We need a tablet dissolution tester for pharmaceutical quality labs, and it has to work without a water bath. Baths grow algae, take an age to warm up and hide the tablet. It's a premium instrument and we expect to sell about 300 a year, so don't plan on car-industry tooling.

It runs seven tests side by side to pharmacopoeia apparatus 2 (paddles), all at one speed, 25 to 350 rpm within 4%. Labs will use their own one-litre glass: 106 mm outside, 101 inside, 170 deep, flange 130, about 10 kg for seven full ones. Fills are 500 to 900 mL. Each vessel must reach 37 °C from room temperature within half an hour and hold it within 0.5 °C. Temperature is to be read in the liquid throughout the run, with nothing extra hanging beside the paddle. The paddle sits 25 mm above the bottom, give or take 2, and within 2 mm of the vessel's axis. People must be able to watch the tablet.

It stands on a 600 mm deep bench, in a space 750 mm wide with 1.15 m of headroom, everything raised. Keep it under 55 kg so that two people can lift it. Supply is a 115 V, 20 A outlet, and it may draw 1,550 W. One person should open it for access with one hand and no more than 80 N, and be able to lift a single paddle out of its liquid without touching the other six. Vessels must come straight up and out. The paddles must not be driven while it's open. If a vessel breaks, its litre mustn't reach the mains parts. It also has to talk to the lab's computer and a printer.

# The design

**What the glass fixes**

The vessel sets most heights. With its rim at z = 291 above the bench, its bottom is at 121. The round bottom holds 270 mL, so 500 mL stands to z = 200 and 900 mL to 250. A paddle in use has its lower edge at 146; the model's shafts aren't yet set to that, and stand 10 to 25 mm lower.

The loads are small: 100 N of full vessels, and an allowance of 0.05 N·m per stirrer, still to be measured. The hard parts are access, paddle position and heat.

**Main choices**

| Question | Chosen | Weighed | Why it loses |
|---|---|---|---|
| Seven vessels in 750 mm | four in front, three behind | one row | 7 × 130 mm flanges = 910 mm |
| Heat | thin foil heater wrapped round each glass | aluminium block round each glass | a 10 mm wall, 115 high, adds about 1 kJ/K to the liquid's 3.8, and reacts slowly |
| Stirring | one motor and toothed belts | seven motors | seven speeds to hold equal, seven encoders |
| Access | head rises 165, each stirrer slides up as well | head does all 322 | column grows by 157, to 1,148 of 1,150 mm; no paddle lifts alone |
| Lifting 175 N of head | locking gas spring | counterweight | about 18 kg more: 45 + 18 = 63 kg |

The front row's pitch is 152.4 mm, which leaves 15 mm between jackets 137 across. The rows are 165 apart.

**Getting a vessel out**

Lowered, the head leaves 91 mm between the vessels' rims and the spindle noses, so it must rise. Raised, with the stirrer pushed up to the ring on its grip rod, every blade stands at z = 468, whatever its depth setting. A vessel that has cleared its clips has its rim near 460 and comes straight out.

The head runs on two hardened 25 mm rods, held at both ends, with two ball bushings on each. If the head's weight acts 200 mm in front of the rods, and the gas spring pushes up 38 mm behind them, each bushing carries (175 × 0.2 + 150 × 0.038) / (2 × 0.059) = 345 N.

The gas spring gives 125 N at the top and 150 N at the bottom. The hand therefore lifts 25 to 50 N, and the released head sinks onto its stops by itself. A button at the right front corner opens the spring's valve through a Bowden cable.

**Keeping the paddle on axis and at depth**

The overhung head tilts a little, which swings the lowered paddles toward the column by an estimated 1 mm. The vessel openings are therefore set back by 1 mm. The head plate's spindle bores and bushing seats are cut in one set-up. The left seat is round and the right one is a slot with 0.5 mm of float each way, so the rods' spacing can't force the bushings.

Two rigid tubes, 64 mm high, stop the head at the same level each time. Depth is set from the glass itself. The blade's corners touch the round bottom 4.6 mm above its lowest point, so a 20.4 mm gauge between collar and drive cap gives 25.

**Heating under the liquid only**

Each foil has a 200 W zone up to the 500 mL level and a 100 W zone from there to 900 mL. All zones together would draw 2,100 W. A jacket's two relays lock each other out, so all seven would draw 7 × 200 = 1,400 W. With 127 W for the supply that makes 1,527 of the 1,550 W, and the heaters' tolerance could use up the rest. The program therefore lets only six jackets heat at once, which is 1,200 W.

Warming 900 mL by 15 K takes 0.9 × 4.19 × 15 = 57 kJ. I expect the foil's 95 °C limit to hold the lower zone to about half duty, so that is about 10 minutes before losses. Each zone has its own thermistor and a 120 °C cut-out.

The jacket is a clear sleeve, open at the front (outward at the two rear corners) and drawn round the glass by a spring. The heater leaves a 40° window and ends at z = 162, so the bottom of the glass stays in view. A polished mirror under the vessels shows the tablet from below, and a lamp stands behind them.

**Reading temperature through a turning shaft**

A 3 mm Pt100 sits in each hollow stirrer shaft, with its end 25 mm under the 500 mL level. A four-way slip ring in the grip brings the signal out. A thin rod keeps the grip from turning, and the coiled lead winds round it.

**One speed at seven paddles**

The motor drives spindle 7 by 12 and 60 teeth. Two belts then take spindles 1 to 3 and 4 to 6, all on 40-tooth pulleys. The need is 7 × 0.05 = 0.35 N·m; the motor's 0.16 N·m gives 0.8 at 5:1, taken as 0.75 after losses. At 350 rpm it turns at 1,750 rpm, of 3,000 rated.

Each spindle runs in two sealed 6002 bearings 55 mm apart, preloaded by a wave spring. A pin in the collar carries the torque into the drive cap, and an O-ring there holds a lifted stirrer up.

**Materials and processes at 300 a year**

| Pieces | Material | Process and what it asks |
|---|---|---|
| Base | A356 | sand cast; draft, 4 mm ribs staggered to avoid thick joints; pads and bosses routed |
| Vessel plate, head plate | 6061-T6 | routed from tooling plate; edge threads in a jig |
| Uprights; crossbar | 6061-T6 | sawn bar, drilled; milled |
| Panels, column cover, shroud, top housing | 5052-H32, 1.5 mm | laser-cut; the bent ones to a 1.5 mm inside radius |
| Spindle, collar; housings | 303; 6061-T6 | turned, spindle journals ground |
| Shaft, tip, paddle | 316 | tube ground and ends turned; tip turned; hub turned, blade laser-cut; welded |
| Nose, drive cap | acetal | turned |
| Clips (6,300 a year) | acetal | injection moulded |
| Jacket sleeve; edge bars | polycarbonate | die-cut and rolled; sawn |
| Grip halves; pod | ABS; ABS V0 | injection moulded with draft |
| Head cover | ABS V0 | pressure formed; held by its outside, since the wall varies |

Motor, belts, bearings, guide rods, gas spring, slip rings, thermometers, heaters, displays, supply, stop button and ground-fault interrupter are bought.

**Spills, mains and moving cables**

The mains bay is at the foot of the column, behind a dam in the base tray. The tray in front of and beside the dam covers 0.268 m², so a litre stands 3.7 mm deep, of 6 available. Cables and gas spring pass the bay's roof through rubber bushes that stand 8 mm proud.

The heaters and their plugs can get wet, so they are sealed. A shard can still cut a heater's silicone, so a 20 A ground-fault interrupter guards the mains to all seven. It is a wall device without outlets, and sits in the bay door above the inlet, with its test and reset buttons outside. It trips at about 5 mA; whether the unit's own leakage stays well below that is to be tested. Mains and thermistor leads have separate plugs. Two cables reach the head in a hanging loop inside the column. A reed switch that closes only with the head down carries the motor relay's coil current.

Without a stop button there would be only the keypad, the mains switch at the back and the cut-off when the head rises. A latching one therefore sits on the head's front, right of the pod. Its two contacts open the coil circuits of the motor's relay and of the relay that feeds all heaters, without the program. Once it is released, nothing starts before a key is pressed.

**Building and servicing it**

The base takes feet, mirror, uprights and bay panel. The vessel plate follows with its jackets and guide rods, then the gas spring, rear panel and column cover. The head is built on the bench and lowered over the rods. The right bushing housing is tightened only once the head is on its stops. Covers, top housing and bay door come next. Stirrers drop in from above and paddles screw on from below, so either can be changed without opening the head.

**Against the brief**

| Target | Verdict |
|---|---|
| 750 wide, 600 deep | met: 660 × 508, with 92 left behind for plugs |
| 1.15 m headroom | met: 991 to the housing, 1,024 over a fully raised grip |
| Under 55 kg | 45 estimated; to be weighed |
| 115 V, 1,550 W | six jackets at most heat at once, and about 127 W goes into the supply (108 W at 85%): 6 × 200 + 127 = 1,327 W nominal, which leaves 223 W, or 18% of the heat, for the heaters' tolerance; to be tested |
| 25 to 350 rpm, within 4% | top speed met; torque is twice the allowance; drag and steadiness to be tested |
| 37 °C in 30 min, within 0.5 °C | to be tested |
| Temperature read in the liquid | met for place: the sensor's end is 25 mm under at 500 mL and 75 at 900; the error from heat led up the steel shaft has to be worked out and tested |
| Depth 25 ± 2 | method set; to be tested |
| Within 2 mm of axis | 1.6 estimated at worst; to be tested |
| Tablet in view | met in front; the rear corner ones show through their windows only from the sides, for which a 750 mm space leaves little room; the middle rear one shows only between and below the front jackets, to be tested; in that space the corner ones are left to the mirror, also to be tested: will the buyer accept that, or want a small camera at each? |
| Opens with 80 N | 25 to 50 N plus drag, which grows when the head is lifted at the button's corner; to be tested |
| One paddle lifts alone | lifting met: blade to z = 303, liquid at 250; missed so far: that the lifted stirrer surely stands still while the others run |
| Vessel straight out | met, 8 mm to spare; in a 750 mm space the three rear ones must also pass over the front vessels' rims, with about 4 to spare and the stirrers in front lifted too |
| No drive when open | the reed switch is set to close 1.5 mm above the stops; how high the head is when it opens again is to be tested, and one reed or relay contact that sticks closed can leave the motor live, so a second reed switch, with its own relay in series with the first, must be added before release |
| A litre spilled | the tray holds it on a level bench, but the broken vessel's heater gets wet; splashes to be tested. That heater carries 115 V, so the need is missed there: will the buyer allow a sealed one behind the interrupter? If not, the heaters must run on a safe low voltage |
| Computer and printer | two serial ports, one printer port; the exchange with the lab's own computer and printer is to be tested |
| Premium cost | not costed |

There are three weak spots in the mechanics, all still open:
- Glass deeper than 170 mm may have to be tilted out. The buyer must say how deep the labs' glass runs; if it uses up the 4 to 8 mm to spare, the grip rods must be longer.
- A single lifted stirrer is off its drive pin, but the O-ring may still turn it while the others run. The friction that holds it up must move from the turning cap to the grip rod, which stands still; cap and nose still turn round the shaft, so whether it then stands still, and the grip slides freely, is to be tested. On the 5 mm rod one such O-ring drags with only 6 × 5 / 9.53 = 3.1 N, against a stirrer of 3.3 N. It takes two, and their grooves, 7.9 mm across, would leave 0.2 mm of wall in the rod's guide, so guide, coiled lead and grip base have to be worked out anew. Until then a lifted stirrer that surely stands still is a need missed: the model doesn't have it, and it holds up release.
- The head rests on its stops with only 25 N, so a lighter head needs a weaker gas spring. The head must be weighed before the spring's force is fixed.

design.py (build123d, millimetres) builds the pieces and their assembly, and ends with product, the parts list, where each made piece names the folder of its shop programs. Its other words: bodies: what moves as one, the first standing still; joins: how the copies of a body hold; joints: a tree, each at 0 in the pose drawn; stops: copies that meet at the end of a range; loops: pins that close a linkage; couples: gears, screws, belts and cables; springs: their two ends; cables: drawn only; order: each copy with the way it comes from, and how far; show: about six seconds of the product at work; along: threaded on before the wire is fixed; limbs: a latch, tab or flap that bends as part of its piece; carries: the load of its use; yearly: how many are made in a year; spec: the ratings, loads, sizes and flows of such a product; drives: what moves each axis; tools: tool points with their payload. Part 1 of 4:

FILE: design.py
import functools
import math

from build123d import *


RIGHT, LEFT, BACK, FRONT, UP, DOWN = (1, 0, 0), (-1, 0, 0), (0, 1, 0), (0, -1, 0), (0, 0, 1), (0, 0, -1)
SIDES = (-1, 1)
COARSE = {3: 0.5, 4: 0.7, 5: 0.8, 6: 1, 8: 1.25, 10: 1.5, 12: 1.75}
CLEAR = {3: 3.4, 4: 4.5, 5: 5.5, 6: 6.6, 10: 11}
SHEET, BEND_R = 1.5, 1.5
EDGE_BREAK, SHEET_BREAK = 0.3, 0.2  # on the cut edges of plate and of sheet
PCB = 1.6
STANDOFF_D, STANDOFF_H = 4.2, 8
SPACER_H = 8

# Stations 1 to 7: 2 to 5 in front, 1 and 6 in the rear corners, 7 between them
PITCH, ROW = 152.4, 165
STATIONS = [(-1.5 * PITCH, ROW), *[(k * PITCH, 0) for k in (-1.5, -0.5, 0.5, 1.5)], (1.5 * PITCH, ROW), (0, ROW)]
JACKET_TURN = [-60, 0, 0, 0, 0, 60, 0]  # the corner jackets open outward
GRIP_TURN = [180 if y else 0 for x, y in STATIONS]
SHAFT_SET = [5, 12, 0, 0, 12, 5, 15]  # how high each shaft is clamped in its collar

# Base
BASE_W, BASE_FRONT, BASE_BACK, BASE_R = 660, -96, 412, 25
BASE_LOW, BASE_TOP, RIM_W, CAST_DRAFT = 34, 72, 8, 1.5
FLOOR_Z, FLOOR_T, BASE_PARTING = 65, 5, 62
PAD_Z, BOSS_Z, BOSS_DRAFT, BOSS_FLARE, BASE_WALL, CAST_R = 67, 53, 3, 3, 5.5, 2.5
RIB_Y, SIDE_RIB_Y, RIB_Z, RIB_T, RIB_R = (20, 158, 311), (89, 230), 44, 4, 4  # the cross ribs are staggered, so that no joint is much thicker than the floor that feeds it
PAD_D, POST_PAD_D, BOSS_D, FOOT_BOSS_D, FOOT_BOSS_Z, FOOT_H = 18, 15, 18, 19, 35, 54
FEET = [(s * 290, y) for s in SIDES for y in (-56, 372)]
SPRUE_AT, BASE_EARTH_AT = (0, RIB_Y[1]), (-60, 335)
DAM_HALF, DAM_Y, DAM_W, DRAIN_D, DRAINS = 163, 267, 6, 8, [(s * 100, 350) for s in SIDES]  # the dam keeps a spill of 1.5 litres out of the mains bay
MIRROR_T = 1
POST_D = 12
POSTS = [(s * PITCH, -44) for s in SIDES]

# Vessel plate: the openings and clips seat one-litre pharmacopoeia vessels, 106 across under a 130 flange, 101 inside and 170 deep.
# A seated vessel has its rim at z = 291 and its bottom at 121; 500 mL stand to 200, and 900 mL to 250.
PLATE_W, PLATE_FRONT, PLATE_BACK, PLATE_R, PLATE_EDGE = 622, -88, 262, 16, 3
PLATE_TOP, PLATE_T = 285, 12
PLATE_Z = PLATE_TOP - PLATE_T
OPENING_D, VESSEL_D = 122, 106
HEAD_SAG = 1  # the head's weight swings the lowered paddles toward the column, so the vessels stand this far behind the spindles
VESSELS = [(x, y + HEAD_SAG) for x, y in STATIONS]
CLIP_R, CLIP_W, CLIP_T, CLIP_SUNK, CLIP_ANGLES = 70, 9, 3, 1, (90, 210, 330)
FINGER_L, FINGER_T, FINGER_LEAN, FINGER_GRIP = 9.5, 1.4, 7.5, 0.35  # the vessel bends each finger back by its grip, with 8 N
CHEEK_H = 3
LEVEL_AT, LEVEL_D, LEVEL_SUNK = (-293, 77), 24, 6
TONGUE_BACK, CORNER_R = 390, 6
PLATE_WAYS, PLATE_EARTH_AT = [(s * 62, 372) for s in SIDES], (25, 345)
GROMMET_D, GROMMET_ROOM = 20, 27  # in the head plate the grommet sits in the floor of a pocket
STRUT_WAY_D, UPSTAND_H, BUSH_SQUEEZE = 34, 8, 0.8  # the bushes in the bay's roof stand above a spill

# Jackets; heights from the plate's underside
HEATER_R, HEATER_T, HEATER_LOW, HEATER_TOP, HEATER_GAP_ANGLE = VESSEL_D / 2, 1.5, -111, 4, 20
BAR_W, BAR_DEPTH, BAR_ANGLE = 6, 12, 25
BAR_GROOVE, HEATER_RIB = (3.5, 2.5), (3.2, 2.9)  # depth and width: a rib on the back of each end of the heater is squeezed into its bar, over the whole height
HEATER_ZONES = [(-107, -73), (-69, -25)]  # the foil is etched only under the levels of 500 and 900 mL; the rest of the sheet, and 8 round each bar, stay and screw, is cold
CUTOUT, CUTOUT_T = (9, 20), 4.5  # one on the back of each zone's top, where a low fill overheats first
SLEEVE_R, SLEEVE_T, SLEEVE_LOW, SLEEVE_TOP = 66.6, 2, -125, -1
GAP_ANGLE, BAND_Z, EYE_T = 22, -108, 0.8
HANGER_T, HANGER_ANGLE, EAR_ANGLE, EAR_R, EAR_SCREW_R, EAR_SCREW_ANGLE = 12, 36, 18, 78, 72.5, 11
HANGER_CORNER_R = 3.3
STUD_ANGLE, STAY_ANGLE, STAY_SCREW_Z, STAY_LOW, STAY_L = 29, 27, -102, -116, 20
FIXING_T, FIXING_H, FIXING_ANGLE = 3, 12, 6  # a pad with glass cloth is vulcanised to the heater's back at each screw
STUD_HEAD, STUD_SUNK = 6, 1  # the plastic heads lie 1 under the face that meets the glass; glass and hanger stray 0.45 together
PAD_ANGLE, PAD_LOW, PAD_H, PAD_T = 11, -65, 12, 6  # the lead's sheath is vulcanised into a pad on the heater's back, which takes its pull
LEAD_ANGLES, LEAD_SIDES, LEAD_Z, LEAD_HOLE = (45, 135), (0, 0, 1, 0, 1, 1, 0), -10, 10  # the hole that each heater's two leads take
PLUGS, PLUG_L = [(-134, 205, 90), (-142, 118, 90), (-118, 118, 90), (118, 118, 90), (142, 118, 90), (134, 205, 90), (92, 226, 10)], 38
FOIL_PLUG, FOIL_PLUG_T, FOIL_PLUG_APART = (24, 8), 8, 15  # the thermistors have a lead and a plug of their own, beside those of the mains

# Column
COLUMN_HALF, UPRIGHT_T, COLUMN_FRONT, UPRIGHT_W, COLUMN_TOP = 154.5, 8, 272, 130, 896
UPRIGHT_R = 0.5  # the flat bar's corners
COLUMN_BACK, COLUMN_IN, UPRIGHT_X = COLUMN_FRONT + UPRIGHT_W, COLUMN_HALF - UPRIGHT_T, COLUMN_HALF - UPRIGHT_T / 2
UPRIGHT_FEET = [(s * UPRIGHT_X, y) for s in SIDES for y in (286, 336, 386)]
PLATE_SCREW_Y, PLATE_SCREW_Z, CROSSBAR_SCREW_Y = (300, 372), PLATE_Z + 5, (287, 387)
CROSSBAR_T = 12
CROSSBAR_Z = COLUMN_TOP - CROSSBAR_T
BAY_SCREW_Z, DOOR_SCREW_Z, REAR_SCREW_Z = (90, 250), (95, 255), (325, 585, 870)
COVER_FIXINGS = [(300, 410), (380, 305)]  # y, z
SKIRT_HALF, SKIRT_FRONT, SKIRT_BACK, SKIRT_LOW, SKIRT_TOP = COLUMN_HALF + SPACER_H + SHEET, 270, 400, 286, 470
SHROUD_HALF, SHROUD_FRONT, SHROUD_BACK, SHROUD_H, SHROUD_LIP = 169, 265.5, 325, 184, 18
SHROUD_SCREWS = [(x, 254) for x in (-155, 0, 155)]
GAUGE_Y, GAUGE_Z, GAUGE_W, GAUGE_H, GAUGE_PAD = 345, 421, 34, 83, (20, 40, 2)
GAUGE_T = 20.4  # 25, less the 4.6 at which the blade's corners meet the round bottom
BAY_LOW, DOOR_LOW, DOOR_TOP = 69, 76, 277
LAMP_Z, LAMP_SCREW_X = 212, 60
GROMMETS = [(s * 112, 252) for s in SIDES]  # x, z
LOOP_UP_X, LOOP_DOWN_X, LOOP_CLIP_Z = -121, -87, 432  # the head's two cables rise on the rear panel and hang from a clip
RISER_X, RISER_CLIP_Z = 75, (440, 760)
SUPPLY_AT, SUPPLY_SCREW_Z, INLET_AT, INLET_SCREW_X, EARTH_AT = (85, 160), 39, (-92, 125), 23, (-45, 105)  # x, z
INLET, INLET_FLANGE, INLET_DEPTH = (34, 62), (56, 70), 42
# The ground-fault interrupter's face looks out through the bay door, and 6-32 screws enter its strap
GUARD_AT, GUARD, GUARD_STRAP, GUARD_FACE, GUARD_SCREW_Z, GUARD_SCREW = (-100, 218), (43, 70, 28), (42, 106), (33.3, 66.8), 48.4, (3.5, 0.79)
UPRIGHT_EARTH_AT = (336, 240)  # y, z
SUPPLY, SUPPLY_T, BAY_EARTH_AT = (97, 129), 30, (0, 250)
VENT, VENT_X, REAR_VENT_Z, DOOR_VENT_Z = (32, 4), range(-120, 121, 12), 830, (248, 190)

# Top housing
CASE_HALF, CASE_FRONT, CASE_BACK = 153.5, 262, COLUMN_BACK + SHEET
CASE_HIGH, CASE_KNEE, CASE_LOW, HOOD_PLAY = 93, -11, 30, 0.2
CASE_TAB_Y, CASE_TAB_H, CASE_RELIEF, HOOD_SCREW_Y, HOOD_SCREW_Z = (285, 380), 20, 8, (300, 365), 12
CASE_SCREWS = [(x, y) for x in (-60, 118) for y in (286, 386)]
CASE_WAY = (70, 384)
READOUT_AT, READOUT = (-72, 48), (134, 57)  # x, height in the housing
FIELDS, FIELD = [(x, z) for z in (12, -12) for x in (-35, 35)], (50.3, 19)
PORTS = [(-102, 33), (-64, 33), (-12, 55)]  # x, width of two nine-pin serial ports and the 25-pin printer port
PORT_Z, PORT_H, PORT_Y = 16, 14, 40.9

# Boards: size, and screw holes about the middle
HEATER_BOARD, HEATER_BOARD_Z, HEATER_BOARD_HOLES = (270, 120), 150, [(x, y) for x in (-129, 0, 129) for y in (-54, 54)]
CONTROLLER, CONTROLLER_AT, CONTROLLER_HOLES = (180, 100), (-45, 351), [*[(x, y) for x in (-84, 84) for y in (-44, 44)], (-12, -44)]
DISPLAY_BOARD, DISPLAY_BOARD_HOLES = (148, 64), [(x, y) for x in (-69, 69) for y in (-27, 27)]
DRIVE_BOARD, DRIVE_BOARD_AT, DRIVE_BOARD_HOLES = (126, 104), (-146, 86), [(x, y) for x in (-57, 57) for y in (-46, 46)]
KEY_BOARD, KEY_BOARD_HOLES = (62, 77), [(x, y) for x in (-24, 24) for y in (-34, 34)]
# Their sockets, about the middle
HEATER_SOCKETS = {**{k: (72 - 27 * k, 30) for k in range(1, 8)}, "lamp": (82, -30), "supply": (97, 30), "mains": (118, 27), "link": (-112, -42)}
HEATER_SOCKETS |= {f"foil {k}": (HEATER_SOCKETS[k][0], -21) for k in range(1, 8)}
CONTROLLER_SOCKETS = {"power": (76, 24), "head": (80, 8), "heater": (80, -14), "reed": (66, -32), "display": (-27, -42)}
DRIVE_SOCKETS = {"power": (44, 43), "motor": (10, 43), "link": (56, 22), "encoder": (56, 7), "stop": (56, -11), "socket": (56, -28), "keys": (42, -46), "lcd": (24, -46),
                 **{k: (-56, 13 * row - 32.5) for row, k in enumerate((2, 3, 4, 5, 6, 1))}, 7: (-40, 46), "probe": (-26, 46)}
DISPLAY_SOCKET, KEY_SOCKET = (0, 27), (0, 34)

# Lift: LM25UU bushings on 25 h6 rods
STROKE = 165
GUIDES, GUIDE_D, GUIDE_SUNK, GUIDE_L = [(s * 110, 330) for s in SIDES], 25, 4, 612
BUSH_D, BUSH_L, BUSH_HOUSING_L, BUSH_PCD, BUSH_ANGLES = 40, 59, 124, 60, (45, 135, 225, 315)
STOP_H, BUFFER_D, BUFFER_BORE, BUFFER_T = 16, 38, GUIDE_D + 1, 6
# The housings' spigots centre the head: the left seat is round, the right one a slot along x, which takes up the rods' spacing. Seats and spindles' bores are cut in one set-up, as are the vessel plate's.
BUSH_SEAT_D, BUSH_SEAT_H, BUSH_FLOAT, BUSH_SCREW_HOLE = 46, 4, 0.5, 5.8
STRUT_AT, STRUT_D, STRUT_L, RELEASE_TURN = (0, 368), 28, 390, -68
# The release head's lever stands 3.5 beside the valve's pin and takes the wire 14 above its pivot: the wire's 4.8 of pull open the valve by 1.2, of 1 needed.
RELEASE_W, RELEASE_H, RELEASE_SOCKET, RELEASE_SEAT = 18, 34, 20, 12
VALVE_PIVOT, VALVE_ARM, VALVE_LEVER_T, VALVE_SWING = (-3.5, 16), 14, 5, 20
WIRE_D, WIRE_HOLE, CONDUIT_D = 1.5, 2, 5
# The magnet's pole faces one blade of the reed, and the head brings it down to REED_BELOW above it: 2.9 mT along the reed, of 2 that close it.
# The switch is set in its slots to close 1.5 above the head's stops, so no test starts with the paddles higher than that.
REED, REED_T, REED_ASIDE, REED_BELOW, REED_SCREWS, REED_SLOT = (23, 14), 6, 8, 8, [(s * 8, -4) for s in SIDES], 6

# Head; heights from the head plate's underside
HEAD_Z, HEAD_T = 638, 10
HEAD_HALF, HEAD_FRONT, HEAD_BACK, HEAD_R = 292, -75, 266, 20
HEAD_LOW, HEAD_STEP, HEAD_TOP = -3, 54, 91
UPPER_FRONT, UPPER_RIGHT, HEAD_EDGE = -56, 274, 6
HOOD_HALF, HOOD_BACK = 62, 396  # the cover's tail over the motor
COVER_WALL, COVER_DRAFT, SLOPE_DRAFT = 3, 2, 12
COVER_PLAY = 6  # from the cover's outside to the head plate: 2.5 clear of the mean wall, and 0.3 of a rim that keeps the sheet's 4.75 and strays 0.4
HEAD_PLATE_HALF, HEAD_TONGUE_HALF, HEAD_EAR_FRONT = HEAD_HALF - COVER_PLAY, 144, -57
COVER_SCREW_Y, COVER_SHOULDER_D = (30, 215), 7  # shoulder screws seat on the plate and hold the cover by its outside, whatever its wall
SILL_BACK, SILL_SCREW_AT = -38, (240, -44)
REAR_NOTCH_HALF, REAR_NOTCH_TOP, CAP_HOLE_D, LEAD_HOLE_D = 170, HEAD_T + 0.4, 24, 18
HEAD_WAY, MAGNET_AT = (-38, 370), (100, HOOD_BACK - 2, HEAD_T / 2)
LANE_Y, LANE_Z, LEAD_TIE_Z = 60, 76, 72  # leads cross the belts on tie mounts
TIE_MOUNTS = [(140, LANE_Y, 90), (0, LANE_Y, 90), (-45, 225, 0)]
PILLARS = [(-205, -27), (-130, -27), (-41, -27), (-152, 24), (20, 20), (140, 20), (0, 98), (-152, 155), (115, 115)]  # they carry the cover's top under a hand
PROBE_AT, GLAND_AT = (-233, 240), (-266, 240)
HALT_AT, HALT_THREAD, HALT_L, HALT_RING = (120, 26), 16, 27, (38, 1)  # the stop button: x and height on the cover's front

# Control pod; x and height about the middle of its face
POD_W, POD_H, POD_FRONT, POD_BACK, POD_WALL, POD_DRAFT = 305, 94, -79, -33, 2.5, 1
POD_X, POD_Z, POD_RIGHT = POD_W / 2 - HEAD_HALF, HEAD_LOW + POD_H / 2, POD_W - HEAD_HALF
POD_SCREWS = [(-205, -50), (-14, -50)]
OVERLAY, OVERLAY_T, RECESS = (292, 78), 0.5, 0.4
LCD_AT, LCD_WINDOW, LCD_HOLES = (-35.5, 1), (138, 41), [(x, y) for x in (-74, 74) for y in (-28, 28)]
KEYS_AT, KEY_PITCH, KEY_W, KEY_WINDOW = (74.5, 2), 19.5, 17.3, 58
KEYS = [(i * KEY_PITCH, j * KEY_PITCH) for j in (1, 0, -1) for i in (-1, 0, 1)]
LIT_KEYS, KEY_LAMP_AT, KEY_LAMP_WINDOW = {"STIR": 0, "SLEEP": 2, "HEAT": 8}, (-5.6, 5.4), (2.5, 1.5)  # across and deep: a lamp shines through the thin floor
SOCKET_AT, SOCKET_W, SOCKET_THREAD = (122, 14), 31, 18
POD_BOSS_H, POD_RIB_X, POD_RIB = 8, (-128, 139), (1.6, 26)  # the ribs stand on the head plate when a hand leans on the pod
POD_BOARD_Z = -POD_WALL - POD_BOSS_H

# Lift release
BUTTON_X, BUTTON_FRONT, BUTTON_BACK, BUTTON_LOW, LEVER_TOP = (255, 279), -77, -52, -1, 21
PIVOT_AT, PIVOT_D, LEVER_LOW, LEVER_SWING = (215, -61), 8, HEAD_T + 0.3, 6
NIPPLE_AT, CABLE_STOP_Y, STOP_PIN_AT, BUTTON_SLOT_BACK = (170, -50), -18, (240, -58), -38
SPRING_X, SPRING_Z, SPRING_SEAT = 267, 5, 4

# Spindle: two 6002 bearings in one bore below the housing's outside
FLANGE_D, FLANGE_T, HOUSING_D, HOUSING_L, SPIGOT_D = 64, 13, 52, 73, 38
HOUSING_PCD, HOUSING_ANGLES = 50, (0, 120, 240)
BEARING_Z, BEARING_W, WAVE_H, CIRCLIP_T = (-69, -14), 9, 2, 1.2
CIRCLIP_Z = BEARING_Z[1] + BEARING_W + WAVE_H
SPINDLE_LOW, SPINDLE_TOP, PULLEY_BORE = -81, 85, 14
NOSE_D, NOSE_LOW, CAP_D, CAP_LOW, CAP_TOP = 25, -91, 20, 73, 98
GUIDE_BORE, COLLAR_BORE, GUIDE_DRILL = 9.57, 9.55, 9.3  # runout at the paddle: 0.15 from play in nose and cap, 0.2 from the tip's spigot, 0.2 from the hub's pilot, of 1 allowed
DOG_D, DOG_L, DOG_OUT, DOG_R, DOG_HOLES = 2, 12, 4.5, 7.5, 12
O_RING, O_RING_Z, O_RING_GROOVE = (9.25, 1.78), 88.2, (12.5, 2.4)  # AS568-012, squeezed 17%: it drags with 6 N or more, against a stirrer of 3.3 N
COLLAR_D, COLLAR_H, COLLAR_SLIT = 24, 10, 1
CLAMP_X, CLAMP_SEAT, CLAMP_POCKET = 8.4, 4, 6.2  # the clamp screw crosses the slit, and its head lies in a pocket that is open to the rim

# Stirrer: pharmacopoeia apparatus 2 on a 3/8 inch shaft
SHAFT_D, SHAFT_BORE, SHAFT_L = 9.53, 6, 487
PADDLE_Z, BLADE_TOP_W, BLADE_LOW_W, BLADE_H, BLADE_T, BLADE_R = -352, 74.5, 42, 19, 4, 41.5
HUB_L, HUB_SLOT, TIP_L = 28, (4.1, 4), 4  # the hub ends flush with the blade; the thermometer stays 20 under the level of 500 mL
TIP_Z = PADDLE_Z + HUB_L
SOCKET_D, PILOT_D, PILOT_L, SENSOR_D, SENSOR_L, SENSOR_Z = 6.5, 7, 3, 3, 500, 1
GRIP_Z, GRIP_R, GRIP_SPAN, GRIP_H, GRIP_WALL = 121, 18, 30, 83, 2
GRIP_CRESTS, GRIP_HOLLOW, GRIP_EDGE = (10, 26, 42, 58), 1.8, 6
GRIP_BASE_Z, GRIP_BASE_T, RING_D, RING_L, LEAD_Y, PLUG_OUT = 1, 8, 24, 34, 21, 15
RING_LEDGE, GRIP_LIP, GRIP_SCREW_AT, LUG_W, LUG_H = 2, (0.9, 1.2), (13, 20), 6, 10.5
RING_Z = GRIP_BASE_Z + RING_LEDGE
ROD_D, ROD_Y, ROD_L = 5, 35, 271
ROD_RING_Z, ROD_RING = 267, (5.8, 4.2, 0.8)  # stops the grip before its lead is taut
ROD_GUIDE_D, ROD_GUIDE_DROP, ROD_GUIDE_LIP = 8.5, 30, 3

# Belt drive, HTD 3M, 9 wide
BELT_PITCH, BELT_W, BELT_T, PITCH_LINE = 3, 9, 1.2, 0.38
MOTOR_TEETH, MAIN_TEETH, SPINDLE_TEETH = 12, 60, 40
HUB_H, PULLEY_H = 6, 19
MAIN_LEVEL, LEFT_LEVEL, RIGHT_LEVEL = [12 + k * PULLEY_H for k in range(3)]
PULLEYS = [(0, LEFT_LEVEL), (1, LEFT_LEVEL), (2, LEFT_LEVEL), (3, RIGHT_LEVEL), (4, RIGHT_LEVEL), (5, RIGHT_LEVEL), (6, LEFT_LEVEL), (6, RIGHT_LEVEL)]
MOTOR_AT, MOTOR_D, MOTOR_PCD, MOTOR_PLATE, MOTOR_PLATE_T = (0, ROW + 154.3), 54, 40, (96, 60), 3
MOTOR_PLATE_SCREWS = [(x, y) for x in (-39, 39) for y in (-16, 16)]
IDLERS, IDLER_D, IDLER_Z, IDLER_L = [(s * 40, 88) for s in SIDES], 28, 35, 36


# Helpers
def polar(r, angle, about=(0, 0)):
    return about[0] + r * math.cos(math.radians(angle)), about[1] + r * math.sin(math.radians(angle))


def shifted(points, by):
    return [(x + by[0], y + by[1]) for x, y in points]


def outline(corners, plane=Plane.XY):
    """A sketch through corners (x, y) or (x, y, radius)."""
    with BuildSketch(plane) as sketch:
        with BuildLine():
            Polyline([c[:2] for c in corners], close=True)
        make_face()
        for x, y, radius in (c for c in corners if len(c) > 2):
            fillet(sketch.vertices().sort_by_distance((x, y, 0))[0], radius)
    return sketch.sketch


def panel(x0, x1, y0, y1, radius=0, plane=Plane.XY):
    return outline([(x, y, radius) if radius else (x, y) for x, y in ((x0, y0), (x1, y0), (x1, y1), (x0, y1))], plane)


def windows(places, size, radius, plane=Plane.XY):
    with BuildSketch(plane) as sketch:
        with Locations(*places):
            RectangleRounded(*size, radius) if radius else Rectangle(*size)
    return sketch.sketch


def discs(places, d, plane=Plane.XY):
    with BuildSketch(plane) as sketch:
        with Locations(*places):
            Circle(d / 2)
    return sketch.sketch


def section(outside, inside=()):
    """Half a turned piece, from (diameter, z) rising outside and inside."""
    bore = list(inside) or [(0, outside[0][1]), (0, outside[-1][1])]
    return outline([(d / 2, z) for d, z in [*outside, *bore[::-1]]], Plane.XZ)


def sector(r0, r1, middle, half, z=0):
    with BuildSketch(Plane.XY.offset(z)) as sketch:
        with BuildLine():
            ThreePointArc(*[polar(r1, middle + k * half) for k in (-1, 0, 1)])
            ThreePointArc(*[polar(r0, middle + k * half) for k in (-1, 0, 1)])
            for s in SIDES:
                Line(polar(r0, middle + s * half), polar(r1, middle + s * half))
        make_face()
    return sketch.sketch


def level(z):
    return Plane.XY.offset(z)


def radial(angle, r, z):
    """A plane at radius r that looks outward."""
    return Plane((*polar(r, angle), z), x_dir=(*polar(1, angle + 90), 0), z_dir=(*polar(1, angle), 0))


def plain(at, along, d, depth, sink=0):
    return {"at": at, "along": along, "d": d, "depth": depth, "sink": sink}


def tapped(at, along, size, length, through=False, pitch=None):
    pitch = pitch or COARSE[size]
    return {"at": at, "along": along, "d": round(size - pitch + 0.01, 1), "depth": length + (0 if through else 3 * pitch), "tap": size, "length": length, "pitch": pitch, "through": through, "sink": 0}


def drill(holes):
    """Cuts plain, countersunk and tapped holes into the piece being built; blind threads end in the drill's point."""
    cutters = []
    for h in holes:
        mouth, r = Plane(h["at"], z_dir=h["along"]), h["d"] / 2
        wide = h.get("tap", h["d"]) / 2
        side = ([(h["sink"] / 2, 0), (wide, h["sink"] / 2 - wide)] if h["sink"] else [(wide, 0)]) + ([(wide, h["length"])] if "tap" in h else [])
        end = [(0, h["depth"])] if h.get("through") else [(r, h["length"]), (r, h["depth"]), (0, h["depth"] + 0.6 * r)] if "tap" in h else [(r, h["depth"]), (0, h["depth"])]
        cutters.append(Solid.revolve(Face(Wire.make_polygon([mouth.from_local_coords((x, 0, z)) for x, z in [(0, 0), *side, *end]])), 360, Axis(h["at"], h["along"])))
    add(cutters, mode=Mode.SUBTRACT)


def channel(half, front, back):
    """The section of a sheet bent to a U that opens to the rear."""
    outer, inner = BEND_R + SHEET, half - SHEET
    return outline([(-half, back), (-half, front, outer), (half, front, outer), (half, back), (inner, back), (inner, front + SHEET, BEND_R), (-inner, front + SHEET, BEND_R), (-inner, back)])


def cut_edges(sheet):
    """Where a sheet's two faces meet its outline, slots and windows; round holes stay square, for clinch fasteners and screw heads."""
    across = lambda edge: edge.geom_type == GeomType.LINE and abs(edge.length - SHEET) < 0.001
    return [edge for face in sheet.faces() if any(map(across, face.edges())) for edge in face.edges() if not across(edge) and not edge.is_closed]


def on_jackets(r, angles):
    return [(polar(r, turn + a, at), turn + a) for at, turn in zip(VESSELS, JACKET_TURN) for a in angles]


CLIPS = on_jackets(CLIP_R, CLIP_ANGLES)
EAR_SCREWS = [at for at, _ in on_jackets(EAR_SCREW_R, [90 + s * EAR_SCREW_ANGLE for s in SIDES])]
HOUSING_SCREWS = [polar(HOUSING_PCD / 2, a, at) for at in STATIONS for a in HOUSING_ANGLES]
BUSH_SCREWS = [polar(BUSH_PCD / 2, a, at) for at in GUIDES for a in BUSH_ANGLES]
RODS = [polar(ROD_Y, 90 + turn, at) for at, turn in zip(STATIONS, GRIP_TURN)]
MOTOR_SCREWS = [polar(MOTOR_PCD / 2, a) for a in (45, 135, 225, 315)]
CABLE_STOP_SCREWS = [(s * 8, 0) for s in SIDES]
FOIL_PLUGS = [(*polar(FOIL_PLUG_APART, turn - 90 * SIDES[side], (x, y)), turn) for (x, y, turn), side in zip(PLUGS, LEAD_SIDES)]
KEY_LAMPS = shifted([KEYS[k] for k in LIT_KEYS.values()], KEY_LAMP_AT)
POD_BOSSES = shifted(LCD_HOLES, LCD_AT) + shifted(KEY_BOARD_HOLES, KEYS_AT)


# Base and vessel plate
BASE_PADS = [(POSTS, POST_PAD_D), ([*UPRIGHT_FEET, BASE_EARTH_AT], PAD_D), ([STRUT_AT], 28)]
BASE_BOSSES = [(POSTS + UPRIGHT_FEET + [STRUT_AT], BOSS_D, BOSS_Z), (FEET, FOOT_BOSS_D, FOOT_BOSS_Z), ([SPRUE_AT], 22, BASE_LOW)]
BOSS_TAPER = 2 * math.tan(math.radians(BOSS_DRAFT))
PAD_RIMS = [(places, round(d - (PAD_Z - FLOOR_Z) * BOSS_TAPER, 1), PAD_Z) for places, d in BASE_PADS]
BOSS_RIMS = [(places, round(d + BOSS_FLARE - (FLOOR_Z - FLOOR_T - z) * BOSS_TAPER, 1), z) for places, d, z in BASE_BOSSES if z < RIB_Z]  # of those that stand out below the ribs
BASE_HOLES = [
    *[plain((*at, PAD_Z), DOWN, CLEAR[6], PAD_Z - BOSS_Z) for at in POSTS],
    *[plain((*at, PAD_Z), DOWN, CLEAR[5], PAD_Z - BOSS_Z) for at in UPRIGHT_FEET],
    tapped((*STRUT_AT, PAD_Z), DOWN, 8, PAD_Z - BOSS_Z, through=True),
    tapped((*BASE_EARTH_AT, PAD_Z), DOWN, 4, PAD_Z - FLOOR_Z + FLOOR_T, through=True),
    *[tapped((*at, FOOT_BOSS_Z), UP, 10, 21) for at in FEET],
    *[plain((*at, FLOOR_Z - FLOOR_T), UP, DRAIN_D, FLOOR_T, sink=DRAIN_D + 1) for at in DRAINS],
]


def tray(inset, z):
    return panel(inset - BASE_W / 2, BASE_W / 2 - inset, BASE_FRONT + inset, BASE_BACK - inset, BASE_R - inset, level(z))


def spill_floor(inset, z=0):
    """The tray's floor in front of the dam and beside it."""
    half, front, back, r = BASE_W / 2 - RIM_W - inset, BASE_FRONT + RIM_W + inset, BASE_BACK - RIM_W - inset, BASE_R - RIM_W - inset
    dam_x, dam_y = DAM_HALF + DAM_W + inset, DAM_Y - DAM_W - inset
    right = [(half, front, r), (half, back, r), (dam_x, back, 8 - inset), (dam_x, dam_y, 4 + DAM_W + inset)]
    return outline(right + [(-x, y, radius) for x, y, radius in right[::-1]], level(z))


def base_casting(stock=0):
    """The tray as cast, with stock on its pads and bosses."""
    under, wall = FLOOR_Z - FLOOR_T, BASE_WALL - RIB_T / 2
    xs, ends = [wall - BASE_W / 2, -UPRIGHT_X, UPRIGHT_X, BASE_W / 2 - wall], [BASE_FRONT + wall, BASE_BACK - wall]
    with BuildPart() as dish:
        for floor in (spill_floor(0, FLOOR_Z), panel(-DAM_HALF, DAM_HALF, DAM_Y, BASE_BACK - RIM_W, 4, level(FLOOR_Z))):
            extrude(floor, BASE_TOP - FLOOR_Z, dir=UP, taper=-3)
        fillet(dish.edges().group_by(Axis.Z)[0], CAST_R)
    with BuildPart() as cells:  # the hollows between the ribs
        for x0, x1, ribs in zip(xs, xs[1:], (SIDE_RIB_Y, RIB_Y, SIDE_RIB_Y)):
            ys = sorted([*ends, *ribs])
            for y0, y1 in zip(ys, ys[1:]):
                corners = [(x + sx * RIB_T / 2, y + sy * RIB_T / 2, BASE_R - BASE_WALL if x in xs[::3] and y in ends else RIB_R) for x, sx, y, sy in ((x0, 1, y0, 1), (x1, -1, y0, 1), (x1, -1, y1, -1), (x0, 1, y1, -1))]
                extrude(outline(corners, level(RIB_Z)), under - RIB_Z, dir=UP, taper=2)
        fillet(cells.edges().group_by(Axis.Z)[-1], CAST_R)
    with BuildPart() as base:
        extrude(tray(0, BASE_PARTING), BASE_TOP - BASE_PARTING, dir=UP, taper=CAST_DRAFT)
        loft([tray(0, BASE_PARTING), tray(0.7, BASE_LOW)])
        add(dish.part, mode=Mode.SUBTRACT)
        loft([tray(BASE_WALL - 0.1, RIB_Z), tray(BASE_WALL - 0.5, BASE_LOW)], mode=Mode.SUBTRACT)
        fillet(min(base.faces().sort_by(Axis.Z)[-1].inner_wires(), key=lambda wire: wire.length).edges(), 2)
        top = base.faces().filter_by(Plane.XY).sort_by(Axis.Z)[-1]
        fillet([*top.outer_wire().edges(), *max(top.inner_wires(), key=lambda wire: wire.length).edges()], 3)
        fillet(base.faces().sort_by(Axis.Z)[0].edges(), 1.5)  # inside too, where fingers lift it
        add(cells.part, mode=Mode.SUBTRACT)
        extrude(discs(POSTS + UPRIGHT_FEET, BOSS_D + 6, level(BOSS_Z)), BOSS_Z - RIB_Z + 1, dir=DOWN, taper=-3, mode=Mode.SUBTRACT)
        for places, d in BASE_PADS:
            extrude(discs(places, d, level(FLOOR_Z)), PAD_Z + stock - FLOOR_Z, taper=BOSS_DRAFT)
        for places, d, z in BASE_BOSSES:
            extrude(discs(places, d + BOSS_FLARE, level(under)), under - z + stock, dir=DOWN, taper=BOSS_DRAFT)
    return base.part


def make_base():
    with BuildPart() as base:
        add(base_casting())
        for places, d, z in PAD_RIMS + BOSS_RIMS:  # the rims of the faced pads and bosses are broken
            with BuildPart(mode=Mode.PRIVATE) as rim:
                revolve(outline([(d / 2 - EDGE_BREAK, 0), (d / 2 + EDGE_BREAK, -2 * EDGE_BREAK), (d / 2 + EDGE_BREAK, 0)], Plane.XZ))
            with Locations(*[Plane((*at, z), z_dir=UP if z > FLOOR_Z else DOWN).location for at in places]):
                add(rim.part, mode=Mode.SUBTRACT)
        drill(BASE_HOLES)
    return base.part


def make_mirror():
    with BuildPart() as mirror_:
        extrude(spill_floor(CAST_R + 0.5), MIRROR_T, dir=UP)
        extrude(discs(POSTS, POST_PAD_D + 3), MIRROR_T, mode=Mode.SUBTRACT)
    return mirror_.part


POST_L = PLATE_Z - PAD_Z
POST_OUTSIDE = [(POST_D - 0.6, 0), (POST_D, 0.3), (POST_D, POST_L - 0.3), (POST_D - 0.6, POST_L)]
POST_HOLES = [tapped((0, 0, 0), UP, 6, 15), tapped((0, 0, POST_L), DOWN, 5, 12)]


def make_post():
    with BuildPart() as post:
        revolve(section(POST_OUTSIDE))
        drill(POST_HOLES)
    return post.part


PLATE_OUTLINE = [(-PLATE_W / 2, PLATE_FRONT, PLATE_R), (PLATE_W / 2, PLATE_FRONT, PLATE_R), (PLATE_W / 2, PLATE_BACK, PLATE_R), (COLUMN_IN, PLATE_BACK, CORNER_R),
                 (COLUMN_IN, TONGUE_BACK, CORNER_R), (-COLUMN_IN, TONGUE_BACK, CORNER_R), (-COLUMN_IN, PLATE_BACK, CORNER_R), (-PLATE_W / 2, PLATE_BACK, PLATE_R)]
PLATE_OPENINGS = [(VESSELS, OPENING_D), ([STRUT_AT], STRUT_WAY_D), (PLATE_WAYS, GROMMET_D)]
PLATE_POCKETS = [([LEVEL_AT], LEVEL_D, LEVEL_SUNK), (GUIDES, GUIDE_D + 0.02, GUIDE_SUNK)]
PLATE_HOLES = [
    *[tapped((*at, PLATE_T), DOWN, 3, 8.5) for at, _ in CLIPS],
    *[plain((*at, PLATE_T), DOWN, CLEAR[10], PLATE_T) for at in GUIDES],
    *[plain((*at, PLATE_T), DOWN, CLEAR[5], PLATE_T, sink=11.3) for at in POSTS],
]
PLATE_JIG_HOLES = [
    *[tapped((*at, 0), UP, 3, 7.5) for at in EAR_SCREWS],
    tapped((*PLATE_EARTH_AT, 0), UP, 4, 7),
    *[tapped((s * COLUMN_IN, y, PLATE_SCREW_Z - PLATE_Z), (-s, 0, 0), 5, 14) for s in SIDES for y in PLATE_SCREW_Y],
]
CLIP_POCKET_W, CLIP_POCKET_L = CLIP_W + 0.3, 16


def make_vessel_plate():
    with BuildPart() as plate:
        extrude(outline(PLATE_OUTLINE), PLATE_T)
        fillet(plate.edges().group_by(Axis.Z)[-1], PLATE_EDGE)
        for places, d in PLATE_OPENINGS:
            extrude(discs(places, d), PLATE_T, mode=Mode.SUBTRACT)
        under, top = [plate.faces().filter_by(Plane.XY).sort_by(Axis.Z)[k] for k in (0, -1)]
        chamfer([*under.edges(), *top.inner_wires().edges()], EDGE_BREAK)
        for places, d, depth in PLATE_POCKETS:
            extrude(discs(places, d, level(PLATE_T)), -depth, mode=Mode.SUBTRACT)
        with BuildSketch(level(PLATE_T)):
            with Locations(*[Pos(*polar(-CLIP_POCKET_L / 2, angle, at)) * Rot(Z=angle) for at, angle in CLIPS]):
                SlotCenterToCenter(CLIP_POCKET_L, CLIP_POCKET_W)
        extrude(amount=-CLIP_SUNK, mode=Mode.SUBTRACT)
        drill(PLATE_HOLES + PLATE_JIG_HOLES)
    return plate.part


CLIP_HOLE = plain((0, 0, CLIP_T), DOWN, CLEAR[3], CLIP_T, sink=6.8)
CLIP_TIP = VESSEL_D / 2 - FINGER_GRIP - CLIP_R  # blown glass strays 0.5 on its diameter


def finger_face(z):
    """The face that meets the glass leans, as a lead-in."""
    return CLIP_TIP + (z + FINGER_L) * math.tan(math.radians(FINGER_LEAN))


def make_clip():
    """Three springy fingers centre the vessel, whose flange lies on the wings."""
    root, half, nose = OPENING_D / 2 - 1.2 - CLIP_R, CLIP_W / 2, finger_face(0)
    with BuildPart() as clip:
        extrude(outline([(nose, -5), (root - 4, -5), (root - 4, -10, 1), (root, -10, 1), (root, -half), (0, -half), (0, half), (root, half), (root, 10, 1), (root - 4, 10, 1), (root - 4, 5), (nose, 5)]), CLIP_T)
        extrude(discs([(0, 0)], CLIP_W), CLIP_T)
        extrude(outline([(nose, 0), (finger_face(CLIP_T), CLIP_T), (nose, CLIP_T)], Plane.XZ), 5, both=True, mode=Mode.SUBTRACT)
        loft([panel(finger_face(z), finger_face(z) + thick, -wide, wide, plane=level(z)) for z, thick, wide in ((0, FINGER_T + 0.1, 5), (-FINGER_L, FINGER_T - 0.1, 4.75))])
        extrude(windows([(root - 2, s * 8.5) for s in SIDES], (4, 3), 1), CHEEK_H, dir=DOWN, taper=1.5)
        drill([CLIP_HOLE])
    return clip.part


# Jackets
BAR_ANGLES = [270 + s * BAR_ANGLE for s in SIDES]
STUD_ANGLES = [90 + s * STUD_ANGLE for s in SIDES]
STAY_ANGLES = [90 + s * STAY_ANGLE for s in SIDES]
BAR_R, BAR_L = HEATER_R + HEATER_T, SLEEVE_TOP - SLEEVE_LOW
FIXING_R, STAY_DEPTH = BAR_R + FIXING_T, BAR_DEPTH - FIXING_T
SLEEVE_HOLES = [*[(a, BAND_Z, CLEAR[3]) for a in BAR_ANGLES], *[(a, LEAD_Z, LEAD_HOLE) for a in LEAD_ANGLES]]
SLEEVE_NOTCH_ANGLE, SLEEVE_NOTCH_Z = EAR_ANGLE + 2, -HANGER_T - 0.5


def inward(angle, r, z):
    return (*polar(r, angle), z), (*polar(-1, angle), 0)


def outward(angle, r, z):
    return (*polar(r, angle), z), (*polar(1, angle), 0)


def make_sleeve():
    """A clear spring shell, open at the front; its edge bars carry the heater's ends, and the spring between them wraps it round the vessel."""
    with BuildPart() as sleeve:
        extrude(sector(SLEEVE_R, SLEEVE_R + SLEEVE_T, 90, 180 - GAP_ANGLE, SLEEVE_LOW), BAR_L, dir=UP)
        extrude(sector(SLEEVE_R - 1, SLEEVE_R + SLEEVE_T + 1, 90, SLEEVE_NOTCH_ANGLE, SLEEVE_NOTCH_Z), HANGER_T + 1, dir=UP, mode=Mode.SUBTRACT)
        drill([plain(*inward(a, SLEEVE_R + SLEEVE_T + 1, z), d, SLEEVE_T + 2) for a, z, d in SLEEVE_HOLES])
    return sleeve.part


BAR_HOLES = [tapped((-BAR_DEPTH / 2, 0, BAND_Z - SLEEVE_LOW), RIGHT, 3, BAR_DEPTH, through=True)]


def make_edge_bar():
    with BuildPart() as bar:
        extrude(windows([(0, 0)], (BAR_DEPTH, BAR_W), 0), BAR_L)
        extrude(windows([((BAR_GROOVE[0] - BAR_DEPTH) / 2, 0)], BAR_GROOVE, 0), BAR_L, mode=Mode.SUBTRACT)
        drill(BAR_HOLES)
    return bar.part


STAY_HOLES = [tapped((-STAY_DEPTH / 2, 0, STAY_SCREW_Z - STAY_LOW), RIGHT, 3, STAY_DEPTH, through=True)]


def make_heater_stay():
    """Two of them hold the heater's foot off the sleeve."""
    with BuildPart() as stay:
        extrude(windows([(0, 0)], (STAY_DEPTH, BAR_W), 0), STAY_L)
        drill(STAY_HOLES)
    return stay.part


HANGER_HOLES = [plain((*polar(EAR_SCREW_R, 90 + s * EAR_SCREW_ANGLE), HANGER_T), DOWN, CLEAR[3], HANGER_T) for s in SIDES]
STUD_R = HEATER_R + STUD_SUNK
HEATER_FIXINGS = [*[(a, -HANGER_T / 2) for a in STUD_ANGLES], *[(a, STAY_SCREW_Z) for a in STAY_ANGLES]]
HANGER_JIG_HOLES = [tapped(*outward(a, FIXING_R - 0.1, HANGER_T / 2), 3, SLEEVE_R - FIXING_R + 0.2, through=True) for a in STUD_ANGLES]


def hanger_outline():
    with BuildSketch() as sketch:
        add(sector(FIXING_R, SLEEVE_R - 0.05, 90, HANGER_ANGLE))
        add(sector(FIXING_R + 1, EAR_R, 90, EAR_ANGLE - 1.5))
        fillet([v for v in sketch.vertices() if abs(v.X) < 20 and v.Y < SLEEVE_R], HANGER_CORNER_R)
        fillet([v for v in sketch.vertices() if abs(v.X) > 30 or v.Y > 72], 1)
    return sketch.sketch


def make_hanger():
    with BuildPart() as hanger:
        extrude(hanger_outline(), HANGER_T, dir=UP)
        drill(HANGER_HOLES + HANGER_JIG_HOLES)
    return hanger.part


def make_heater():
    with BuildPart() as heater:
        extrude(sector(HEATER_R, BAR_R, 90, 180 - HEATER_GAP_ANGLE, HEATER_LOW), HEATER_TOP - HEATER_LOW, dir=UP)
        for angle in CLIP_ANGLES:
            extrude(sector(HEATER_R - 1, BAR_R + 1, angle, 8), HEATER_TOP, dir=UP, mode=Mode.SUBTRACT)
        for angle in BAR_ANGLES:
            extrude(panel(-HEATER_RIB[1] / 2, HEATER_RIB[1] / 2, HEATER_LOW, SLEEVE_TOP, plane=radial(angle, BAR_R + HEATER_RIB[0], 0)), HEATER_RIB[0] + 0.5, dir=(*polar(-1, angle), 0))
        extrude(sector(BAR_R - 0.5, BAR_R + PAD_T, 90, PAD_ANGLE, PAD_LOW), PAD_H, dir=UP)
        for angle, z in HEATER_FIXINGS:
            extrude(sector(BAR_R - 0.5, FIXING_R, angle, FIXING_ANGLE, z - FIXING_H / 2), FIXING_H, dir=UP)
        drill([plain(*outward(a, HEATER_R - 1, z), STUD_HEAD, STUD_SUNK + 1) for a, z in HEATER_FIXINGS])
        drill([plain(*outward(a, STUD_R, z), CLEAR[3], FIXING_T + HEATER_T, sink=STUD_HEAD) for a, z in HEATER_FIXINGS])
    return heater.part


def make_band():
    """A tension spring in a white sleeve, with an eye at each end."""
    y = -SLEEVE_R + 0.2
    with BuildPart() as band:
        extrude(discs([(y, 0)], 6.4, Plane.YZ), 22, both=True)
        for s, angle in zip(SIDES, BAR_ANGLES):
            eye = radial(angle, SLEEVE_R + SLEEVE_T, 0)
            extrude(outline([(s * 2.9, -2.9, 2.8), (s * 2.9, 2.9, 2.8), (-s * 2.9, 2.9, 2.2), (-s * 2.9, 0.5), (-s * 10, 0.5), (-s * 10, -0.5), (-s * 2.9, -0.5), (-s * 2.9, -2.9, 2.2)], eye), EYE_T, dir=eye.z_dir)
            extrude(discs([(0, 0)], 3.2, eye), EYE_T, mode=Mode.SUBTRACT)
    return band.part


# Column
UPRIGHT_HOLES = [
    *[tapped((0, y, PAD_Z), UP, 5, 13) for _, y in UPRIGHT_FEET[:3]],
    *[plain((UPRIGHT_T / 2, y, PLATE_SCREW_Z), LEFT, CLEAR[5], UPRIGHT_T) for y in PLATE_SCREW_Y],
    *[plain((UPRIGHT_T / 2, y, CROSSBAR_Z + CROSSBAR_T / 2), LEFT, CLEAR[5], UPRIGHT_T) for y in CROSSBAR_SCREW_Y],
    *[tapped((UPRIGHT_T / 2, y, z), LEFT, 4, UPRIGHT_T, through=True) for y, z in [*COVER_FIXINGS, UPRIGHT_EARTH_AT]],
    *[tapped((0, COLUMN_FRONT, z), BACK, 4, 10) for z in BAY_SCREW_Z],
    *[tapped((0, COLUMN_BACK, z), FRONT, 4, 10) for z in DOOR_SCREW_Z + REAR_SCREW_Z],
]


def make_upright():
    with BuildPart() as upright:
        extrude(panel(-UPRIGHT_T / 2, UPRIGHT_T / 2, COLUMN_FRONT, COLUMN_BACK, UPRIGHT_R, level(PAD_Z)), COLUMN_TOP - PAD_Z)
        chamfer(upright.faces().filter_by(Plane.XY).edges(), EDGE_BREAK)
        drill(UPRIGHT_HOLES)
    return upright.part


CROSSBAR_OUTLINE = [(x, y, 1) for x, y in ((-COLUMN_IN, COLUMN_FRONT), (COLUMN_IN, COLUMN_FRONT), (COLUMN_IN, COLUMN_BACK - 0.5), (-COLUMN_IN, COLUMN_BACK - 0.5))]
CROSSBAR_BORE = GUIDE_D + 0.1
CROSSBAR_HOLES = [tapped((*at, CROSSBAR_T), DOWN, 4, CROSSBAR_T, through=True) for at in CASE_SCREWS]
CROSSBAR_JIG_HOLES = [tapped((s * COLUMN_IN, y, CROSSBAR_T / 2), (-s, 0, 0), 5, 14) for s in SIDES for y in CROSSBAR_SCREW_Y]


def make_crossbar():
    with BuildPart() as bar:
        extrude(outline(CROSSBAR_OUTLINE), CROSSBAR_T)
        extrude(discs(GUIDES, CROSSBAR_BORE), CROSSBAR_T, mode=Mode.SUBTRACT)
        extrude(discs([CASE_WAY], GROMMET_ROOM), CROSSBAR_T, mode=Mode.SUBTRACT)
        drill(CROSSBAR_HOLES + CROSSBAR_JIG_HOLES)
    return bar.part


HEATER_BOARD_POSTS = shifted(HEATER_BOARD_HOLES, (0, HEATER_BOARD_Z))
LAMP_SCREWS = [(s * LAMP_SCREW_X, LAMP_Z + 10) for s in SIDES]
SUPPLY_SCREWS = [(SUPPLY_AT[0], SUPPLY_AT[1] + s * SUPPLY_SCREW_Z) for s in SIDES]
INLET_SCREWS = [(INLET_AT[0] + s * INLET_SCREW_X, INLET_AT[1]) for s in SIDES]
GUARD_SCREWS = [(GUARD_AT[0], GUARD_AT[1] + s * GUARD_SCREW_Z) for s in SIDES]
BAY_SCREWS = [(s * UPRIGHT_X, z) for s in SIDES for z in BAY_SCREW_Z]
DOOR_SCREWS = [(s * UPRIGHT_X, z) for s in SIDES for z in DOOR_SCREW_Z]
REAR_SCREWS = [(s * UPRIGHT_X, z) for s in SIDES for z in REAR_SCREW_Z]
REED_AT = (MAGNET_AT[0] + REED_ASIDE, HEAD_Z - STROKE + MAGNET_AT[2] - REED_BELOW)


def broken(blank):
    with BuildPart() as sheet:
        add(blank)
        chamfer(cut_edges(sheet), SHEET_BREAK)
    return sheet.part


def bay_panel_blank():
    with BuildPart() as sheet:
        extrude(panel(-COLUMN_HALF - 2, COLUMN_HALF + 2, BAY_LOW, PLATE_Z - 1, 2), SHEET)
        for places, d in ((BAY_SCREWS, CLEAR[4]), (HEATER_BOARD_POSTS, STANDOFF_D), (LAMP_SCREWS, CLEAR[3]), (GROMMETS, GROMMET_D), ([BAY_EARTH_AT], 4)):
            extrude(discs(places, d), SHEET, mode=Mode.SUBTRACT)
    return sheet.part


def make_bay_panel():
    return broken(bay_panel_blank())


def vents(places):
    with BuildSketch() as sketch:
        with Locations(*places):
            SlotOverall(*VENT, rotation=90)
    return sketch.sketch


def rear_panel_blank():
    with BuildPart() as sheet:
        extrude(panel(-COLUMN_HALF - 1, COLUMN_HALF + 1, DOOR_TOP + 1, COLUMN_TOP - 0.5, 2), SHEET)
        extrude(discs(REAR_SCREWS, CLEAR[4]), SHEET, mode=Mode.SUBTRACT)
        extrude(vents([(x, REAR_VENT_Z) for x in VENT_X]), SHEET, mode=Mode.SUBTRACT)
        with BuildSketch():
            with Locations(*shifted(REED_SCREWS, REED_AT)):
                SlotCenterToCenter(REED_SLOT, CLEAR[3], rotation=90)
        extrude(amount=SHEET, mode=Mode.SUBTRACT)
    return sheet.part


def make_rear_panel():
    """Goes on while the column is still open at the front, and stays on: it carries the harness, and the reed switch, which is set from outside."""
    return broken(rear_panel_blank())

def bay_door_blank():
    with BuildPart() as sheet:
        extrude(panel(-COLUMN_HALF - 1, COLUMN_HALF + 1, DOOR_LOW, DOOR_TOP, 2), SHEET)
        for places, d in ((DOOR_SCREWS, CLEAR[4]), (SUPPLY_SCREWS, CLEAR[3]), (INLET_SCREWS, STANDOFF_D), (GUARD_SCREWS, 3.9), ([EARTH_AT], 4)):
            extrude(discs(places, d), SHEET, mode=Mode.SUBTRACT)
        extrude(windows([INLET_AT], (INLET[0] + 0.5, INLET[1] + 0.5), 2), SHEET, mode=Mode.SUBTRACT)
        extrude(windows([GUARD_AT], (GUARD_FACE[0] + 0.5, GUARD_FACE[1] + 0.5), 2), SHEET, mode=Mode.SUBTRACT)
        extrude(vents([(x, DOOR_VENT_Z[0]) for x in VENT_X if x > -75] + [(x, DOOR_VENT_Z[1]) for x in VENT_X if -75 < x < 30]), SHEET, mode=Mode.SUBTRACT)
    return sheet.part


def make_bay_door():
    """Carries inlet, ground-fault interrupter and supply; its leads are long enough for it to lie on the bench while the bay is wired."""
    return broken(bay_door_blank())


def make_column_cover():
    with BuildPart() as cover:
        extrude(channel(SKIRT_HALF, SKIRT_FRONT, SKIRT_BACK), SKIRT_TOP - SKIRT_LOW, dir=UP)
        drill([plain((s * SKIRT_HALF, y, z - SKIRT_LOW), (-s, 0, 0), CLEAR[4], SHEET) for s in SIDES for y, z in COVER_FIXINGS])
        chamfer(cut_edges(cover), SHEET_BREAK)
    return cover.part


GAUGE_OUTLINE = [(0, 0, 1), (GAUGE_W, 0, 3), (GAUGE_W, 62, 4), (GAUGE_W - 5, 68, 5), (GAUGE_W - 5, GAUGE_H, 2), (0, GAUGE_H, 1)]


def make_depth_gauge():
    """Kept on the column's side; it sets the paddle 25 above the bottom of its own vessel. The head is lowered, the blade pushed down to the glass, and the collar locked on the cap.
    The gauge is laid between cap and collar and taken out again; the O-ring holds the shaft there while the collar is locked on the cap anew."""
    with BuildPart() as gauge:
        extrude(outline(GAUGE_OUTLINE), GAUGE_T, dir=UP)
    return gauge.part


SHROUD_LIP_HALF, SHROUD_LEG_TOP = SHROUD_HALF - 6, -5


def make_shroud():
    """Hangs from the head and slides over the column cover."""
    y, outer = SHROUD_FRONT, BEND_R + SHEET
    with BuildPart() as shroud:
        with Locations((0, 0, -SHROUD_H)):
            add(Solid.extrude(channel(SHROUD_HALF, y, SHROUD_BACK).face(), (0, 0, SHROUD_H + SHROUD_LEG_TOP)))
        extrude(outline([(y, SHROUD_LEG_TOP), (y + SHEET, SHROUD_LEG_TOP), (y + SHEET, 0, outer), (y - SHROUD_LIP, 0), (y - SHROUD_LIP, -SHEET), (y, -SHEET, BEND_R)], Plane.YZ), SHROUD_LIP_HALF, both=True)
        drill([plain((*at, 0), DOWN, CLEAR[4], SHEET) for at in SHROUD_SCREWS])
        chamfer(cut_edges(shroud), SHEET_BREAK)
    return shroud.part


CASE_GABLE = [(CASE_HALF, CASE_LOW, 2), (CASE_KNEE, CASE_HIGH, 2), (-CASE_HALF, CASE_HIGH, 2)]
CONTROLLER_POSTS = shifted(CONTROLLER_HOLES, CONTROLLER_AT)
DISPLAY_POSTS = shifted(DISPLAY_BOARD_HOLES, READOUT_AT)
FIELD_WINDOW = (FIELD[0] + 1, FIELD[1] + 1)
CASE_FLOOR_HALF = CASE_HALF - BEND_R - SHEET


def make_display_chassis():
    outer = BEND_R + SHEET
    with BuildPart() as case:
        extrude(outline([(CASE_FRONT, CASE_HIGH), (CASE_FRONT, 0, outer), (CASE_BACK, 0, outer), (CASE_BACK, CASE_HIGH), (CASE_BACK - SHEET, CASE_HIGH),
                         (CASE_BACK - SHEET, SHEET, BEND_R), (CASE_FRONT + SHEET, SHEET, BEND_R), (CASE_FRONT + SHEET, CASE_HIGH)], Plane.YZ), CASE_HALF, both=True)
        extrude(outline([(-CASE_HALF, -1), (CASE_HALF, -1), *CASE_GABLE], Plane.XZ), CASE_BACK + 1, dir=BACK, mode=Mode.INTERSECT)
        for s in SIDES:
            extrude(panel(s * CASE_FLOOR_HALF, s * (CASE_HALF + 1), CASE_FRONT + CASE_RELIEF, CASE_BACK - CASE_RELIEF), SHEET, dir=UP, mode=Mode.SUBTRACT)
            tab = [(s * CASE_FLOOR_HALF - s, 0), (s * CASE_HALF, 0, outer), (s * CASE_HALF, CASE_TAB_H), (s * (CASE_HALF - SHEET), CASE_TAB_H), (s * (CASE_HALF - SHEET), SHEET, BEND_R), (s * CASE_FLOOR_HALF - s, SHEET)]
            extrude(outline(tab, Plane.XZ.offset(-CASE_TAB_Y[0])), CASE_TAB_Y[1] - CASE_TAB_Y[0], dir=BACK)
        extrude(windows(shifted(FIELDS, READOUT_AT), FIELD_WINDOW, 0.5, Plane.XZ.offset(-CASE_FRONT)), -SHEET, mode=Mode.SUBTRACT)
        for x, width in PORTS:
            extrude(windows([(x, PORT_Z)], (width, PORT_H), 2, Plane.XZ.offset(-CASE_BACK)), SHEET, mode=Mode.SUBTRACT)
        for places, d in ((CASE_SCREWS, CLEAR[4]), (CONTROLLER_POSTS, STANDOFF_D), ([CASE_WAY], GROMMET_D)):
            extrude(discs(places, d), SHEET, mode=Mode.SUBTRACT)
        drill([plain((x, CASE_FRONT, z), BACK, STANDOFF_D, SHEET) for x, z in DISPLAY_POSTS])
        drill([plain((s * CASE_HALF, y, HOOD_SCREW_Z), (-s, 0, 0), STANDOFF_D, SHEET) for s in SIDES for y in HOOD_SCREW_Y])
        chamfer([e for e in cut_edges(case) if not CASE_FRONT + CASE_RELIEF - 1 < (e @ 0.5).Y < CASE_BACK - CASE_RELIEF + 1], SHEET_BREAK)  # the tabs lie under the hood
    return case.part


CASE_SLOPE = math.degrees(math.atan2(CASE_HIGH - CASE_LOW, CASE_HALF - CASE_KNEE))
HOOD_Y = (CASE_FRONT - 1, CASE_BACK + 1)


def hood_line(out):
    """The hood's corners, out from its inner face."""
    rise, half = out + HOOD_PLAY, CASE_HALF + out
    knee = CASE_KNEE + rise * math.tan(math.radians(CASE_SLOPE / 2))
    eave = CASE_HIGH + rise - (half - knee) * math.tan(math.radians(CASE_SLOPE))
    return [(-half, 1), (-half, CASE_HIGH + rise, BEND_R + out), (knee, CASE_HIGH + rise, BEND_R + out), (half, eave, BEND_R + out), (half, 1)]


def make_display_hood():
    with BuildPart() as hood:
        extrude(outline(hood_line(SHEET) + hood_line(0)[::-1], Plane.XZ.offset(-HOOD_Y[0])), HOOD_Y[1] - HOOD_Y[0], dir=BACK)
        drill([plain((s * (CASE_HALF + SHEET), y, HOOD_SCREW_Z), (-s, 0, 0), CLEAR[3], SHEET) for s in SIDES for y in HOOD_SCREW_Y])
        chamfer(cut_edges(hood), SHEET_BREAK)
    return hood.part


def make_display_overlay():
    with BuildPart() as overlay:
        extrude(windows([(0, 0)], READOUT, 4), OVERLAY_T)
        extrude(windows(FIELDS, FIELD, 1), OVERLAY_T, mode=Mode.SUBTRACT)
    return overlay.part


def board(size, holes, d=3.2):
    with BuildPart() as pcb:
        extrude(windows([(0, 0)], size, 0), PCB)
        extrude(discs(holes, d), PCB, mode=Mode.SUBTRACT)
    return pcb.part


def make_heater_board():
    return board(HEATER_BOARD, HEATER_BOARD_HOLES)


def make_controller_board():
    return board(CONTROLLER, CONTROLLER_HOLES + [(x - CONTROLLER_AT[0] + s * (width - 8) / 2, PORT_Y) for x, width in PORTS for s in SIDES])


def make_display_board():
    return board(DISPLAY_BOARD, DISPLAY_BOARD_HOLES)


def make_drive_board():
    return board(DRIVE_BOARD, DRIVE_BOARD_HOLES, 4.3)
